**Male solar cable connector: product brief**

**Who needs it**
- Installers join the cables between solar modules and inverters, on roofs and in fields.
- They need the pin half of a single-pole locking connector. The socket half already exists.

**Volume and maker**
- 2,000,000 a year.
- The maker moulds small plastic and rubber parts and stamps contacts. Its press dies cannot lance or emboss a surface that is being curled.

**Electrical**
- 1500 V DC, 30 A, 8 kV impulse, tested to IEC 62852.
- A mated pair loses no more than 0.5 W at 30 A.

**Cable**
- EN 50618 single-core, 4 and 6 mm², strands 2 to 3 mm across, jackets 4.7 to 6.3 mm.
- Holds a 310 N pull on 4 mm² cable.

**Fit with the socket half** (distances from the front face)
- Mouth 9.7 mm, 5 mm deep; bore 8.1 mm, to 23 mm deep; both before moulding draft.
- Pin 4.0 ± 0.05 mm; bare metal starts 13 to 14 mm back.
- The socket half has two sprung side hooks. At the face their channels are 4 mm wide, 12.1 mm apart inside and 16.4 mm outside, before moulding draft; the catches are 7 mm back.
- Withstands 80 N of mating push on the pin and 80 N of pull on the hooks.
- The seated pin moves no more than 0.5 mm lengthwise.
- Bare fingers must not be able to part the halves.

**Size and mass**
- At most 75 mm long as supplied, 21 mm across and 15 g, because it hangs on its cable.

**Environment**
- 25 years outdoors, -40 to +85 °C, flame class V-0.
- IP67 when mated on a cable, IP2X when open.

**Fitting on site**
- At most three loose items reach the installer, who has a crimping tool and spanners.
- Anything turned with a spanner bears 1.5 N·m.

# The design

## What the brief asks of each end

The front is almost fixed by the socket half. The freedom lies behind it: how the pin is made and held, and how the cable is sealed and gripped.

Four load cases size the pieces:

- 80 N pushes the pin rearward during mating.
- 80 N pulls on the two hook catches.
- 310 N pulls on the cable.
- 1.5 N·m turns whatever closes the cable entry.

The jackets differ by 0.8 mm in radius, so the entry needs a variable closing stroke.

## Choices that set the layout

| Question | Option | Result |
|---|---|---|
| Pin | Turned from bar | The 5.7 mm stop bead sets the bar: 5.7 mm × 29.5 mm is 6.7 g of copper each, or 13 t a year |
| | **Curled from strip** | 1.3 g each, under 3 t a year before carrier waste; suits the maker's presses |
| Holding the pin | Barbs lanced from the pin's own copper | Strain 1.5 × 0.46 × 0.5 / 5.9² = 1.0 %, so half-hard copper stays bent; six windows also take about 8 mm of the 12.6 mm circumference |
| | **Separate steel spring sleeve** | At 0.2 mm thick the same sum gives 0.43 %; the copper needs no windows |
| Closing the entry | Snap-on cap | One end position cannot suit both 4.7 and 6.3 mm jackets |
| | **Screwed nut** | Stroke follows the jacket |
| Seal and grip | Seal wholly ahead of the fingers | Adds 7.4 mm, giving 74.9 mm: no room left for tolerance |
| | **Seal partly under the fingers** | 67.5 mm; the same fingers close the seal and grip the jacket |

The nut is plastic. It holds about 2.3 cm³, so in brass it would weigh about 20 g and break the mass limit alone. Plastic also keeps exposed metal off a 1500 V connector.

## A pin that clicks in from the rear

The pin is a 4 mm tube of 0.46 mm copper, with an open U at the rear for the strands. The U is 3.1 mm wide inside, for strands up to 3 mm. Between U and tube is a half-round neck 1 mm long.

Raising the beads thins the tube's wall to 0.44 mm, which leaves a section of 4.9 mm²; the neck has 2.6 mm². Resistance is 0.0175 × (23.5/4.9 + 1/2.6 + 5/4.9) = 0.11 mΩ, which loses 0.1 W at 30 A.

The spring sleeve sits between two beads on the tube. It is six-sided, because the dies cannot lance in a curl and each barb therefore needs a flat. Its corners reach 4.84 mm across and run in a 5 mm guide in the body. The barbs fold in, then open to 6 mm across in front of the guide and stand on a moulded ledge.

Six barb ends of 1.36 × 0.2 mm carry the mating push: 80 / 1.63 = 49 MPa on the ledge.

Forward, a 5.7 mm bead meets a 30° cone behind the guide after 0.36 mm. The barbs need some of that play to click out. The bead must pass the seal's free 5.9 mm lip, which limits its size. An open-seamed tube cannot stretch from 4 to 5.7 mm, so this bead is slit into four straps that fold outward.

A plastic tip closes the tube and leads the pin into the socket.

## One stroke that seals and grips

The seal's flange sits in the body's rear spigot. A claw ring enters behind it and squeezes the 2.5 mm flange to 2.0 mm. Six keys stop the ring turning with the nut.

The ring has twelve fingers, 7.8 mm long and 0.7 mm thick. The nut's 22° cone bends them inward. They first press the seal's lip onto the jacket, then their pads bite behind it. A pull on the cable draws the fingers further into the cone.

At full stroke the pads would close from 6.7 to about 3.9 mm, well under the smallest jacket. The finger tips move about 1.6 mm, which strains their roots by 1.5 × 0.7 × 1.6 / 7.8² = 2.8 %.

The thread is Tr14 × 1.5, and 4 mm of stroke takes 2.7 turns. A step in the nut then meets the claw ring. On most cables torque ends the tightening first.

Thrust at 1.5 N·m is about 1.5 / (0.2 × 0.014) = 540 N. With only 4.4 mm of thread engaged, as the cone first touches, shear is about 6 MPa.

## Catches and grip

Each hook springs out behind a bar 0.7 mm thick, in a groove 2.8 mm wide. Ignoring the lips beside them, two bars offer 3.9 mm², so 80 N gives 20 MPa. The side windows are 4.1 mm wide, too narrow for a fingertip to enter.

The body narrows to 14.5 mm behind an 18.8 mm head, so the hand has a shoulder to push on. Pockets leave ribs and fins about 1.4 mm thick in place of a solid grip that would sink in moulding.

## Pieces and how they are made

| Piece | Material | Process | What it asks of the shape |
|---|---|---|---|
| Body | PA6 V0 | Injection moulding: two halves, two end cores, two side slides | Bores step down to the guide from both ends; 0.5 to 1° draft in them |
| Gland nut | PA6 V0 | Injection moulding, unscrewing core | Flutes open to the rear; notches in the face hold it while the core turns |
| Claw ring | PA6 V0 | Injection moulding | 0.8 mm gaps for steel blades |
| Cable seal | Silicone | Compression moulding | Flash at the end faces, clear of the bore |
| Retaining ring | Stainless spring steel 301, 0.2 mm | Progressive die | Flats under the barbs; inner bend radius of four thicknesses |
| Pin | Copper ETP, 0.46 mm, silver plated | Progressive die, then setting | One thickness; beads raised after curling |
| Pin tip | PA6 V0 | Injection moulding | Parted lengthwise, so the neck needs no slide |

At 2,000,000 a year every piece earns its own tool. No finished pieces are bought in.

## Assembly, in the factory and on the roof

1. Seat the seal in the body's spigot.
2. Push the claw ring over it, keys in their slots.
3. Run the nut on until its cone touches the fingers.
4. Fold out the pin's stop bead, slide the retaining ring on from the front and raise the front bead.
5. Insert the tip and close the tube's end into its neck.
6. On site, crimp the pin, push it through the gland until it clicks, and tighten the nut.

The installer receives two items: the body with its gland, and the contact.

## Check against the brief

| Target | Verdict |
|---|---|
| 75 mm long, 21 mm across | Met: 67.5 and 18.8 mm |
| 15 g | Met: about 12 g |
| Front sizes | Nominally met: mouth 9.7, bore 8.1 and pin 4.0 mm; draft opens the bore to 8.4 mm at its front; hook channels 4 mm wide, 12.1 mm apart inside and 16.4 mm outside, catches 7 mm back; bare metal starts 13.2 to 13.5 mm back over the pin's play. Tolerances on the pin's diameter and the metal's place are still to be worked out |
| Pin play 0.5 mm | Not yet shown: 0.36 mm nominal leaves 0.14 mm for ledge, cone, barbs and ring, whose tolerances must be summed |
| 0.5 W per pair | To be tested; the pin takes 0.1 W, crimp and socket the rest |
| 1500 V, 8 kV, 30 A | To be tested to IEC 62852, with the heating at 30 A |
| 80 N on pin | To be tested: 49 MPa on the ledge |
| 80 N on hooks | To be tested: 20 MPa on the bars if both hooks share the pull |
| Strands 2 to 3 mm | The 3.1 mm U admits them; the crimp is to be tested |
| 310 N on cable | To be tested |
| Jackets 4.7 to 6.3 mm, IP67 | To be tested |
| IP2X | To be tested; the tip and narrow bore shield the metal |
| 1.5 N·m | To be tested; the thread is lightly loaded, the bent fingers less so |
| No parting by bare fingers | To be tested with the socket half; the windows are 4.1 mm wide |
| At most three loose items | Met: two |
| V-0 | To be tested: the plastic's rating must hold at the claw ring's thinnest wall, 0.6 mm; the silicone seal too |
| -40 to +85 °C, 25 years | To be tested, with sunlight |

These weak spots stay open:

- **Ledge.** Narrow barb ends may sink into damp polyamide at an estimated 180 N. The push-out test must also be done hot; if the ends sink in, the ring needs thicker strip.
- **Barb roots.** Where a barb leaves the sleeve, local strain may exceed 1 %, well above the beam sum. It must be worked out before release; if the steel yields, the barbs must be longer.
- **Smallest jacket.** On 4.7 mm the lip is thinned by only an estimated 15 %. This cable goes first into the immersion test; should it leak, lower pads would let the fingers press the lip harder.
- **Cable pull.** Pads and rubber should hold 280 to 490 N, depending on friction. At the low end the pin takes the rest, and its neck may start to bend at 75 N. How gland and pin share the 310 N has to be calculated, and the neck's sides raised if its part is too great.
- **Rear creepage.** From the stop bead to the wet side of the seal's flange is about 18 mm, against over 30 mm to the front. The crimp's end is nearer, only 8.7 mm lengthwise from that wet side. Both paths must be checked against the standard's table for this plastic, and the chamber lengthened if either is short.
- **Reopening.** After years under load, fingers and seal will spring back only partly. Unless aged samples seal again, a reopened gland needs a new claw ring and seal.

design.py (build123d, millimetres) builds the pieces and their assembly, and ends with product, the parts list, where each made piece names the folder of its shop programs. Its other words: bodies: what moves as one, the first standing still; joins: how the copies of a body hold; joints: a tree, each at 0 in the pose drawn; holds_by: the pair that keeps a setting, or hand, or load; flexible: thin and springy; stops: copies that meet at the end of a range; followers: pushed along until they touch; order: each copy with the way it comes from, and how far; show: about six seconds of the product at work; stands: false if it is held, hung or bolted down; set: formed after fitting; comes_out: pulls right out; bends: pressed aside as the other moves; limbs: a latch, tab or flap that bends as part of its piece; yearly: how many are made in a year; spec: the ratings, loads, sizes and flows of such a product; tools: tool points with their payload.

FILE: design.py
"""Solar cable connector, pin half: 1500 V DC, 30 A, with its gland nut run on loosely."""
from math import asin, ceil, cos, radians, sin, tan

from build123d import *


# Body: axis x, collar's rear face at x = 0
DRAFT, BORE_DRAFT = 1, tan(radians(0.5))
FACE, HEAD_R, HEAD_AT = 41, 9.4, 26
COLLAR_R, COLLAR_L = 9.2, 1.8
WAIST_AT = 15.5
WAIST = [(9, 8), (WAIST_AT, 7.25), (22, 8.3)]  # place and radius
CORE_R, CORE_ROOT_R, BLEND_L = 5.6, 6.3, 0.8
RIB_W, FIN_TOP, GROOVE_W = 1.3, 2.8, 2.7
POCKET_FROM, POCKET_TO, POCKET_Y = 27.4, 33.9, 3.1
SMALL_POCKET_FROM, SMALL_POCKET_L, SMALL_POCKET_Y, SMALL_POCKET_W = 35.9, 3.4, 4.6, 3.9
CORING_W, CORING_R, CORING_H = 7, 6.3, 1.6
SLEEVE_R, MOUTH_R, MOUTH_L, BORE_R, BORE_L = 6, 4.85, 5, 4.05, 23  # PV male face
LATCH_W, LATCH_Y, CATCH_AT = 4, 8.2, 34  # channel and catch for the mate's hooks
BAR_L, BAR_Y = 5, 8.9  # the catch bar, sunk in the side groove
LEDGE_AT, BARB_ROOM_R = 10.2, 3.1  # the ring's barbs spring out in front of the guide
GUIDE_R, GUIDE_PLAY, FUNNEL = 2.5, 0.08, tan(radians(30))
CHAMBER_R, SEAT_R, SEAT_L = 3.8, 5.15, 3.8
THREAD_D, PITCH, RUN_OUT = 14, 1.5, 0.9
THREAD_DEPTH, FLANK = 0.9, 15  # Tr14 x 1.5 to ISO 2904, cut in the body; the nut's bore is left plain
SPIGOT_L, NOSE_R, LEAD_IN = 12.5, 6.05, 0.6
KEYS, KEY_W, KEY_L, KEY_PLAY = 6, 1.5, 1.5, 0.2  # keep the claw ring from turning

# Gland nut: axis z, face at z = 0
NUT_R, NUT_REAR_R, NUT_END_R = 9.2, 9, 8.4
NUT_TAPER_AT, NUT_BARREL_L, NUT_L = 13.5, 16.8, 20.5
BOSS_AF, CABLE_HOLE_R = 13.6, 3.35
FLUTES, FLUTE_W, FLUTE_DEPTH, BAND_L = 12, 2.5, 0.5, 3.6
NOTCHES, NOTCH_CIRCLE_R = 12, 8.1
NUT_GAP, NUT_TRAVEL, NUT_TURNED = 6, 4, 13
CONE_R, CONE_AT, CONE_SLOPE = 5.4, 14.6, tan(radians(22))
CONE_END = CONE_AT + (CONE_R - CABLE_HOLE_R) / CONE_SLOPE

# Claw ring and cable seal: axis z, spigot's end at z = 0
CLAW_RING_R, CLAW_RING_L, PILOT_R, PILOT_L = 6.1, 1.2, 5.1, 1.8
CLAWS, CLAW_L, CLAW_GAP, CLAW_BEND = 12, 7.8, 0.8, 12.5
CLAW_ROOT, CLAW_TIP = (4.5, 5.2), (4.4, 5.12)  # inner and outer radius
PAD_R, PAD_L, PAD_RAMP = 3.3, 1.5, 0.2  # on each claw; the ramp lies flat on the jacket when the claw is bent
SEAL_FLANGE_L, SEAL_L, SEAL_BORE = 2.5, 11.2, (3.15, 3.2)  # for jackets of 4.7 to 6.3
LIP_R, LIP_L, LIP_RAMP_L = 2.95, 1, 1.5  # the seal's lip meets the jacket before the pads do
STEP_AT = SPIGOT_L + CLAW_RING_L + NUT_TRAVEL - NUT_GAP

# Retaining ring: axis z, rear edge at z = 0
RING_SIDES, RING_IN, RING_T, RING_BEND_R = 6, 2.03, 0.2, 0.8  # curled with a flat under each barb
RING_L, RING_BAND, LEG_GAP, RING_SPLIT = 10.6, 0.9, 0.3, 4  # the split in degrees of a corner
BARB_W, BARB_L, BARB_ANGLE, LANCE_GAP = 1.36, 5.9, 6.5, 0.02
BARB_FLAT = radians(BARB_ANGLE) * (RING_BEND_R + RING_T / 2) + BARB_L
BARB_REACH = (RING_BEND_R + RING_T) * sin(radians(BARB_ANGLE)) + BARB_L * cos(radians(BARB_ANGLE))
RING_AT = LEDGE_AT + BARB_REACH + RING_BAND - RING_L

# Pin: axis x, cable end at x = 0
PIN_R, PIN_T, PIN_L, SEAM = 2, 0.46, 29.5, 0.06  # PV male pin 4, its metal 13.5 behind the face
CRIMP_L, CRIMP_H, NECK_L = 5, 2.5, 1
STOP_AT, STOP_R, STOP_L, CREST_L = 8.5, 2.85, 1.6, 0.3  # the bead behind the ring
STRAPS, SLIT_ANGLE = 4, 70  # that bead is slit into straps, which fold out and keep their width
BEAD_R, BEAD_L = 2.35, 1  # the bead in front of it
SET_T, BEAD_T = 0.44, 0.4  # walls of tube and beads once the tube has fed the beads
ROLL_IN, ROLL_L = 0.25, 0.5  # the tube's end, closed into the tip's neck
END_PLAY = 0.35  # lets the barbs click out
PIN_AT, GUIDE_AT = RING_AT - STOP_AT, RING_AT + END_PLAY

# Pin tip: axis z, shoulder at z = 0
TIP_L, TIP_SHANK_L = 2, 3

AXIS_Z = HEAD_R
TIGHT, OFF = 360 * NUT_TRAVEL / PITCH, 360 * (NUT_GAP - SPIGOT_L - 0.5) / PITCH


def thread_groove():
    """One right-hand turn of the gland thread's groove, about z: half a pitch wide at the pitch diameter."""
    root, pitch_r, out = THREAD_D / 2 - THREAD_DEPTH, THREAD_D / 2 - PITCH / 4, THREAD_D / 2 + 0.1
    narrow, wide = (PITCH / 4 + (r - pitch_r) * tan(radians(FLANK)) for r in (root, out))
    with BuildPart() as groove:
        with BuildLine() as path:
            Helix(PITCH, PITCH, root)
        with BuildSketch(Plane.XZ):
            Polygon((root, narrow), (out, wide), (out, -wide), (root, -narrow), align=None)
        sweep(path=path.line, is_frenet=True)
    return groove.part


def face_slots():
    """The latch channels beside the mouth, and the coring slots above and below it."""
    with BuildPart() as slots:
        with BuildSketch(Plane.YZ.offset(FACE)):
            Rectangle(2 * LATCH_Y, LATCH_W)
            Rectangle(2 * SLEEVE_R + 0.1, LATCH_W, mode=Mode.SUBTRACT)
        extrude(amount=CATCH_AT - FACE - 0.1, taper=0.6)
        for width, start, end, step in ((CORING_W, FACE, SMALL_POCKET_FROM, 0), (2 * POCKET_Y - 2, SMALL_POCKET_FROM, POCKET_FROM, 0.1)):
            with BuildSketch(Plane.YZ.offset(start)):
                Circle(CORING_R + CORING_H - step)
                Circle(CORING_R + step, mode=Mode.SUBTRACT)
                Rectangle(width, 2 * HEAD_R, mode=Mode.INTERSECT)
            extrude(amount=end - start, taper=0.6)
    return slots.part


def passage():
    """From the face: mouth, bore, barb room, guide, stop cone, funnel, crimp chamber, seal seat and keyways."""
    step, floor, seat = FACE - MOUTH_L, FACE - BORE_L, SEAT_L - SPIGOT_L
    land = STOP_R + GUIDE_PLAY
    land_at = GUIDE_AT - (land - GUIDE_R) / FUNNEL
    chamber_at = land_at - 1 - (CHAMBER_R - land) / FUNNEL
    with BuildPart() as room:
        with BuildSketch():
            Polygon((FACE, 0), (FACE, MOUTH_R + 0.25), (FACE - 0.4, MOUTH_R + MOUTH_L * BORE_DRAFT), (step, MOUTH_R),
                    (step, BORE_R + (step - floor) * BORE_DRAFT), (floor, BORE_R),
                    (floor, BARB_ROOM_R + (floor - LEDGE_AT) * BORE_DRAFT), (LEDGE_AT, BARB_ROOM_R),
                    (LEDGE_AT, GUIDE_R), (GUIDE_AT, GUIDE_R + 0.03), (land_at, land), (land_at - 1, land + 0.01),
                    (chamber_at, CHAMBER_R), (seat, CHAMBER_R + (chamber_at - seat) * BORE_DRAFT), (seat, SEAT_R),
                    (-SPIGOT_L, SEAT_R + 0.07), (-SPIGOT_L, 0), align=None)
        revolve(axis=Axis.X)
        with BuildSketch(Plane.YZ.offset(-SPIGOT_L)):
            with PolarLocations(NOSE_R, KEYS, start_angle=90):
                Rectangle(3, KEY_W + KEY_PLAY)
        extrude(amount=KEY_L, taper=DRAFT)
    return room.part


def make_body():
    groove = thread_groove()
    with BuildPart() as body:
        # Collar, waisted grip and head
        with BuildSketch() as outline:
            with BuildLine():
                Polyline((COLLAR_L, COLLAR_R), (0.1, COLLAR_R), (0, THREAD_D / 2), (0, 0), (FACE, 0), (FACE, HEAD_R), (HEAD_AT + 1, HEAD_R))
                Spline((COLLAR_L, COLLAR_R), *WAIST, (HEAD_AT + 1, HEAD_R), tangents=[(1, -0.16), (1, 0.05)])
            make_face()
            corners = outline.vertices().filter_by(lambda v: v.Y >= COLLAR_R).sort_by(Axis.X)
            fillet(corners[0], 0.4)
            fillet(corners[-1], 0.15)
        revolve(axis=Axis.X)

        # Pockets above and below leave the ribs, fins and bridges
        with BuildSketch(Plane.XY.offset(FIN_TOP)):
            with Locations((COLLAR_L + 0.1, RIB_W / 2 + 0.1)):
                RectangleRounded(HEAD_AT - COLLAR_L - 0.1, 10, 0.5, align=Align.MIN)
            Polygon((POCKET_FROM, POCKET_Y), (POCKET_TO + 0.6, POCKET_Y), (POCKET_TO, 5), (POCKET_TO, 10), (POCKET_FROM, 10), align=None)
            with Locations((SMALL_POCKET_FROM, SMALL_POCKET_Y)):
                RectangleRounded(SMALL_POCKET_L, SMALL_POCKET_W, 0.6, align=Align.MIN)
            mirror(about=Plane.XZ)
        pockets = extrude(amount=HEAD_R, taper=-DRAFT, mode=Mode.PRIVATE).solids()
        pockets = [p.fillet(0.4, p.edges().group_by(Axis.Z)[0]) if p.center().X < HEAD_AT else p for p in pockets]
        add(pockets + [p.mirror(Plane.XY) for p in pockets], mode=Mode.SUBTRACT)

        # Side grooves, which run shallow over the catch bars, and the windows into which the mate's hooks spring
        for side in (Plane.XZ, Plane.XZ.rotated((180, 0, 0))):
            for start, end, width, floor in ((COLLAR_L, POCKET_FROM + 1, GROOVE_W, MOUTH_R), (POCKET_FROM, CATCH_AT, LATCH_W, MOUTH_R),
                                             (CATCH_AT - 1, FACE + 1, GROOVE_W, BAR_Y), (CATCH_AT + BAR_L, FACE + 1, GROOVE_W, MOUTH_R)):
                with BuildSketch(side.offset(HEAD_R)):
                    with Locations(((start + end) / 2, 0)):
                        Rectangle(end - start, width + 0.1)
                extrude(amount=floor - HEAD_R, taper=DRAFT, mode=Mode.SUBTRACT)

        # Spigot, core and sleeve
        with BuildSketch():
            with BuildLine():
                rest = Polyline((COLLAR_L - 0.2, THREAD_D / 2), (KEY_L + LEAD_IN - SPIGOT_L, THREAD_D / 2),
                                (KEY_L + 0.1 - SPIGOT_L, NOSE_R), (-SPIGOT_L, NOSE_R), (-SPIGOT_L, 0), (FACE, 0), (FACE, SLEEVE_R),
                                (POCKET_FROM - 0.3, SLEEVE_R), (HEAD_AT + 0.3, CORE_R), (WAIST_AT, CORE_R))
                core = TangentArc(rest @ 1, (COLLAR_L + BLEND_L, CORE_ROOT_R), tangent=(-1, 0))
                TangentArc(core @ 1, rest @ 0, tangent=core % 1)
            make_face()
        revolve(axis=Axis.X)

        add([face_slots(), passage()], mode=Mode.SUBTRACT)

        # Gland thread
        for turn in range(1, ceil((SPIGOT_L - KEY_L) / PITCH) + 1):
            add(Plane.YZ.offset(-RUN_OUT - turn * PITCH) * groove, mode=Mode.SUBTRACT)
    return body.part


def make_gland_nut():
    with BuildPart() as nut:
        with BuildSketch(Plane.XZ) as outline:
            Polygon((0, 0), (0, -NUT_BARREL_L), (NUT_END_R, -NUT_BARREL_L), (NUT_REAR_R, -NUT_TAPER_AT), (NUT_R, 0), align=None)
            rear, knee, front = outline.vertices().sort_by(Axis.X)[-3:]
            fillet([rear, front], 0.2)
            fillet(knee, 10)
        revolve(axis=Axis.Z)

        # Flutes, which follow the barrel's taper
        with BuildPart(mode=Mode.PRIVATE) as flute:
            for radius, at in ((NUT_R, BAND_L), (NUT_REAR_R, NUT_TAPER_AT), (NUT_END_R, NUT_BARREL_L + 0.1)):
                with BuildSketch(Plane.XY.offset(-at)):
                    with Locations((radius - FLUTE_DEPTH, 0)):
                        RectangleRounded(2, FLUTE_W, 0.7, align=(Align.MIN, Align.CENTER))
            loft(ruled=True)
        with PolarLocations(0, FLUTES):
            add(flute.part, mode=Mode.SUBTRACT)

        # Hexagonal boss
        with BuildSketch(Plane.XY.offset(-NUT_BARREL_L)) as boss:
            RegularPolygon(BOSS_AF / 2, 6, major_radius=False)
            fillet(boss.vertices(), 1.5)
        extrude(amount=NUT_BARREL_L - NUT_L, taper=DRAFT)
        fillet(nut.edges().group_by(Axis.Z)[0], 0.6)

        # Thread, cone and cable hole
        with BuildSketch(Plane.XZ) as hollow:
            Polygon((0, 0), (0, -NUT_L), (CABLE_HOLE_R + 0.2, -NUT_L), (CABLE_HOLE_R, -CONE_END), (CONE_R, -CONE_AT),
                    (CONE_R + 0.1, -STEP_AT), (THREAD_D / 2, -STEP_AT), (THREAD_D / 2, 0), align=None)
            fillet(hollow.vertices().sort_by_distance((THREAD_D / 2, -STEP_AT))[0], 0.6)
        revolve(axis=Axis.Z, mode=Mode.SUBTRACT)

        # Notches hold the nut while its core unscrews
        with BuildSketch():
            with PolarLocations(NOTCH_CIRCLE_R, NOTCHES):
                RectangleRounded(0.9, 2, 0.3)
        extrude(amount=-0.5, taper=5, mode=Mode.SUBTRACT)
    return nut.part


def make_claw_ring():
    tip = -CLAW_RING_L - CLAW_L
    pad = [(CLAW_TIP[0], tip + PAD_L), (PAD_R, tip + PAD_L - 0.1), (PAD_R + PAD_RAMP, tip)]
    back = [(CLAW_TIP[1], tip), (CLAW_ROOT[1], -CLAW_RING_L)]
    with BuildPart() as ring:
        # Pilot, collar and the claws' wall, with rounded pads
        with BuildSketch(Plane.XZ) as section:
            Polygon((CLAW_ROOT[0], PILOT_L), *pad, *back, (CLAW_RING_R - 0.03, -CLAW_RING_L),
                    (CLAW_RING_R, 0), (PILOT_R + 0.02, 0), (PILOT_R, PILOT_L), align=None)
            fillet([section.vertices().sort_by_distance(corner)[0] for corner in pad + back], 0.25)
        revolve(axis=Axis.Z)

        # Gaps between the claws
        with BuildSketch(Plane.XY.offset(-CLAW_RING_L)):
            with PolarLocations(CLAW_TIP[0], CLAWS):
                Rectangle(4, CLAW_GAP)
        extrude(amount=-CLAW_L - 0.1, taper=-0.6, mode=Mode.SUBTRACT)

        # Keys
        with BuildSketch():
            with PolarLocations(NOSE_R - 0.05, KEYS):
                Rectangle(1.2, KEY_W, align=(Align.MAX, Align.CENTER))
        extrude(amount=KEY_L, taper=DRAFT)
    return ring.part


def make_cable_seal():
    """Drawn free: the claw ring squeezes the flange by 20 %, and the flared bore leaves it room."""
    back, end = SEAT_L - SEAL_FLANGE_L, SEAT_L - SEAL_L
    with BuildPart() as seal:
        with BuildSketch(Plane.XZ) as section:
            Polygon((CHAMBER_R, SEAT_L), (SEAL_BORE[0], back), (SEAL_BORE[1], end + LIP_L + LIP_RAMP_L), (LIP_R, end + LIP_L),
                    (LIP_R, end), (CLAW_TIP[0], end), (CLAW_ROOT[0], back), (SEAT_R, back), (SEAT_R, SEAT_L), align=None)
            fillet(section.vertices().group_by(Axis.Y)[0], 0.3)
        revolve(axis=Axis.Z)
    return seal.part


def pin_blank(length):
    """The pin as it leaves the die: crimp barrel, neck and rolled tube, its seam on top."""
    with BuildPart() as blank:
        with BuildSketch(Plane.YZ):
            Circle(PIN_R)
            Circle(PIN_R - PIN_T, mode=Mode.SUBTRACT)
            Rectangle(SEAM, PIN_R + 1, align=(Align.CENTER, Align.MIN), mode=Mode.SUBTRACT)
        extrude(amount=length)

        # Half round at the crimp barrel
        with BuildSketch(Plane.XZ):
            Rectangle(CRIMP_L + NECK_L, PIN_R, align=Align.MIN)
        extrude(amount=PIN_R + 1, both=True, mode=Mode.SUBTRACT)

        # Crimp wings
        with BuildSketch(Plane.XZ.offset(PIN_R - PIN_T), Plane.XZ.offset(-PIN_R)) as wings:
            Rectangle(CRIMP_L, CRIMP_H, align=Align.MIN)
            fillet(wings.vertices().group_by(Axis.Y)[-1], 0.25)
        extrude(amount=PIN_T)
    return blank.part


def make_pin():
    """As set: a bead is raised at each end of the ring, and the tube's end is closed on the tip."""
    bore, front, roll = PIN_R - SET_T, STOP_AT + RING_L, PIN_L - ROLL_L
    foot, crest = STOP_AT - STOP_L, STOP_AT - (STOP_R - GUIDE_R) / FUNNEL
    outside = [(foot, PIN_R), (crest - CREST_L, STOP_R), (crest, STOP_R), (STOP_AT, GUIDE_R), (STOP_AT, PIN_R),
               (front, PIN_R), (front, BEAD_R), (front + CREST_L, BEAD_R), (front + BEAD_L, PIN_R),
               (roll, PIN_R), (PIN_L, PIN_R - ROLL_IN)]
    inside = [(foot, PIN_R - PIN_T), (foot + 0.15, bore), (crest - CREST_L / 2, STOP_R - BEAD_T),
              (STOP_AT - BEAD_T, GUIDE_R - BEAD_T / 2), (STOP_AT - BEAD_T, PIN_R - BEAD_T / 2), (STOP_AT - BEAD_T / 2, bore),
              (front + 0.15, bore), (front + BEAD_T, BEAD_R - SET_T - 0.05), (front + BEAD_L, bore),
              (roll, bore), (PIN_L, PIN_R - PIN_T - ROLL_IN)]
    barrel = pin_blank(foot)
    with BuildPart() as pin:
        with BuildSketch():
            Polygon(*inside, *reversed(outside), align=None)
        revolve(axis=Axis.X)
        with BuildSketch(Plane.YZ):
            Rectangle(SEAM, STOP_R + 1, align=(Align.CENTER, Align.MIN))
        extrude(amount=PIN_L, mode=Mode.SUBTRACT)

        # Slits and seam open between the stop bead's straps
        with BuildSketch(Plane.YZ.offset(foot)):
            with PolarLocations(bore - 0.1, STRAPS):
                Polygon((0, 0), *[(2, hand * 2 * tan(radians(SLIT_ANGLE / 2))) for hand in (-1, 1)], align=None)
        extrude(amount=STOP_L, mode=Mode.SUBTRACT)
        add(barrel)
    return pin.part


def make_pin_tip():
    """Insulating nose that leads the pin into the socket."""
    shank = PIN_R - PIN_T
    with BuildPart() as tip:
        with BuildSketch(Plane.XZ) as section:
            Polygon((0, -TIP_SHANK_L), (shank - 0.2, -TIP_SHANK_L), (shank, 0.5 - TIP_SHANK_L), (shank, -ROLL_L), (shank - ROLL_IN, 0),
                    (PIN_R - ROLL_IN + 0.05, 0), (PIN_R - 0.8, TIP_L), (0, TIP_L), align=None)
            fillet(section.vertices().group_by(Axis.Y)[-1].sort_by(Axis.X)[-1], 1.3)
        revolve(axis=Axis.Z)
    return tip.part


def make_retaining_ring():
    """A spring sleeve on the pin: its legs fill the guide, and its lanced barbs stand on the ledge."""
    middle, root = RING_IN + RING_T / 2, RING_L - RING_BAND
    with BuildPart() as barb:
        with BuildLine(Plane.XZ) as path:
            bend = JernArc((middle, root), (0, -1), RING_BEND_R + RING_T / 2, BARB_ANGLE)
            Line(bend @ 1, bend @ 1 + (bend % 1) * BARB_L)
        with BuildSketch(Plane.XY.offset(root)):
            with Locations((middle, 0)):
                Rectangle(RING_T, BARB_W)
        sweep(path=path.line)
    with BuildPart() as ring:
        # Sleeve, split along one corner
        with BuildSketch() as band:
            RegularPolygon(RING_IN + RING_T, RING_SIDES, major_radius=False, rotation=30)
            fillet(band.vertices(), RING_BEND_R + RING_T)
            offset(amount=-RING_T, mode=Mode.SUBTRACT)
            with PolarLocations((RING_IN - RING_BEND_R) / cos(radians(30)), 1, start_angle=150):
                Polygon((0, 0), *[(2, hand * 2 * tan(radians(RING_SPLIT / 2))) for hand in (-1, 1)], align=None, mode=Mode.SUBTRACT)
        extrude(amount=RING_L)

        # Slots part the legs
        with BuildSketch():
            with PolarLocations(middle, RING_SIDES):
                Rectangle(2 * RING_T, LEG_GAP)
        extrude(amount=root, mode=Mode.SUBTRACT)

        # Barbs and the windows that they leave
        with BuildSketch(Plane.XY.offset(root)):
            with PolarLocations(middle, RING_SIDES):
                Rectangle(2 * RING_T, BARB_W + 2 * LANCE_GAP)
        extrude(amount=-BARB_FLAT - LANCE_GAP, mode=Mode.SUBTRACT)
        with PolarLocations(0, RING_SIDES):
            add(barb.part)
    return ring.part


def on_axis(x, turned=0):
    """Lays a piece that is built about z on the connector's axis."""
    return Location((x, 0, AXIS_Z), (0, 90, turned))


def claw(k):
    """One claw, which the nut's cone bends inward about its root."""
    middle = radians(360 * (k + 0.5) / CLAWS)
    corners = [(r, middle + hand * (radians(180 / CLAWS) - asin(CLAW_GAP / 2 / r))) for r in (PAD_R, CLAW_ROOT[1] + 0.2) for hand in (1, -1)]
    xs, ys = zip(*[(r * cos(a), r * sin(a)) for r, a in corners])
    root = sum(CLAW_ROOT) / 2
    return {"name": f"claw {k + 1}", "of": "Claw ring-1", "range": [0, CLAW_BEND],
            "box": [[min(xs), min(ys), -CLAW_RING_L - CLAW_L - 0.1], [max(xs), max(ys), -CLAW_RING_L - 0.05]],
            "at": [-SPIGOT_L - CLAW_RING_L, root * sin(middle), AXIS_Z - root * cos(middle)], "axis": [0, cos(middle), sin(middle)]}


if __name__ == "__main__":
    assembly = Compound(children=[
        Location((0, 0, AXIS_Z)) * make_body(),  # Body-1
        on_axis(RING_AT) * make_retaining_ring(),  # Retaining ring-1
        Location((PIN_AT, 0, AXIS_Z)) * make_pin(),  # Pin-1
        on_axis(PIN_AT + PIN_L) * make_pin_tip(),  # Pin tip-1
        on_axis(-SPIGOT_L) * make_cable_seal(),  # Cable seal-1
        on_axis(-SPIGOT_L) * make_claw_ring(),  # Claw ring-1
        on_axis(-NUT_GAP, NUT_TURNED) * make_gland_nut(),  # Gland nut-1
    ])

TR14 = {"d": THREAD_D, "pitch": PITCH, "form": "Tr14 x 1.5, ISO 2904"}
BODY_THREAD = {"male": True, **TR14, "from": [KEY_L + LEAD_IN - SPIGOT_L, 0, 0], "to": [-RUN_OUT, 0, 0]}
NUT_THREAD = {"male": False, **TR14, "from": [0, 0, 0], "to": [0, 0, RUN_OUT - STEP_AT]}  # its core is ground 0.15 full on the flanks, for backlash
NYLON = "PA6 V0"
LIMBS = [claw(k) for k in range(CLAWS)]
FRONT, REAR = [1, 0, 0], [-1, 0, 0]

product = {
    "name": "Solar cable connector, male",
    "yearly": 2000000,
    "pieces": {
        "Body": {"folder": "body", "material": NYLON, "finish": "black plastic", "threads": [BODY_THREAD]},
        "Gland nut": {"folder": "gland_nut", "material": NYLON, "finish": "black plastic", "threads": [NUT_THREAD]},
        "Claw ring": {"folder": "claw_ring", "material": NYLON, "finish": "black plastic", "flexible": True},
        "Cable seal": {"folder": "cable_seal", "material": "silicone", "finish": "orange rubber"},
        "Retaining ring": {"folder": "retaining_ring", "material": "stainless spring steel 301", "finish": "stainless steel", "flexible": True},
        "Pin": {"folder": "pin", "material": "copper ETP", "finish": "silver", "set": True},  # half-hard strip
        "Pin tip": {"folder": "pin_tip", "material": NYLON, "finish": "black plastic"},
    },
    "bodies": {"body": ["Body-1"], "nut": ["Gland nut-1"]},
    "joins": [["Pin-1", "Retaining ring-1", "stake"], ["Pin-1", "Pin tip-1", "crimp"], ["Retaining ring-1", "Body-1", "snap"]],
    "joints": [{"name": "tighten", "type": "screw", "on": "body", "moves": "nut", "at": [0, 0, AXIS_Z], "axis": [1, 0, 0],
                "pitch": PITCH, "range": [OFF, TIGHT], "comes_out": True, "holds_by": ["Claw ring-1", "Gland nut-1"]}],
    "limbs": LIMBS,
    "followers": [{"joint": limb["name"], "between": [limb["name"], "Gland nut-1"], "toward": -1} for limb in LIMBS],
    "bends": [["Cable seal-1", "Claw ring-1"]],
    "stops": [{"joint": "tighten", "at": TIGHT, "between": ["Gland nut-1", "Claw ring-1"]}],  # on a cable, torque ends it sooner
    "order": [
        {"put": ["Body-1"]},
        {"put": ["Cable seal-1"], "from": REAR, "travel": 6},
        {"put": ["Claw ring-1"], "from": REAR, "travel": 12},
        {"put": ["Gland nut-1"], "from": REAR, "travel": 17},
        {"group": "contact", "steps": [{"put": ["Pin-1"]}, {"put": ["Retaining ring-1"], "from": FRONT, "travel": 28},
                                       {"put": ["Pin tip-1"], "from": FRONT, "travel": 8}]},
        {"put": ["@contact"], "from": REAR, "travel": 60},  # the installer does this, after crimping it to the cable
    ],
    "show": [{"move": {"tighten": TIGHT}, "seconds": 3}, {"move": {"tighten": 0}, "seconds": 3}],
    "stands": False,
    "spec": {"mates": [["Body-1", "PV male", [FACE, 0, AXIS_Z], [1, 0, 0]]],
             "swap": {"pull": REAR, "grip": "Body-1", "release": "a forked key on the mate's hooks", "live": False, "tools": True},
             "volts": 1500, "amps": 30, "hz": 0, "ka": 0.5, "bil_kv": 8, "watts_lost": 0.3, "grams": 12, "size": [67.5, 18.8, 18.8],
             "ip": "IP67",  # only when mated and tightened on a cable, IP2X when open
             "loads": [{"joint": "tighten", "newton_metres": 1.5}, {"on": "Pin-1", "newtons": 80, "way": REAR},
                       {"on": "Claw ring-1", "newtons": 310, "way": REAR},  # the cable's pull, which gland and pin share
                       {"on": "Body-1", "newtons": 80, "way": FRONT, "at": [CATCH_AT, (LATCH_Y + BAR_Y) / 2, AXIS_Z]}]},  # two catch bars share it
}
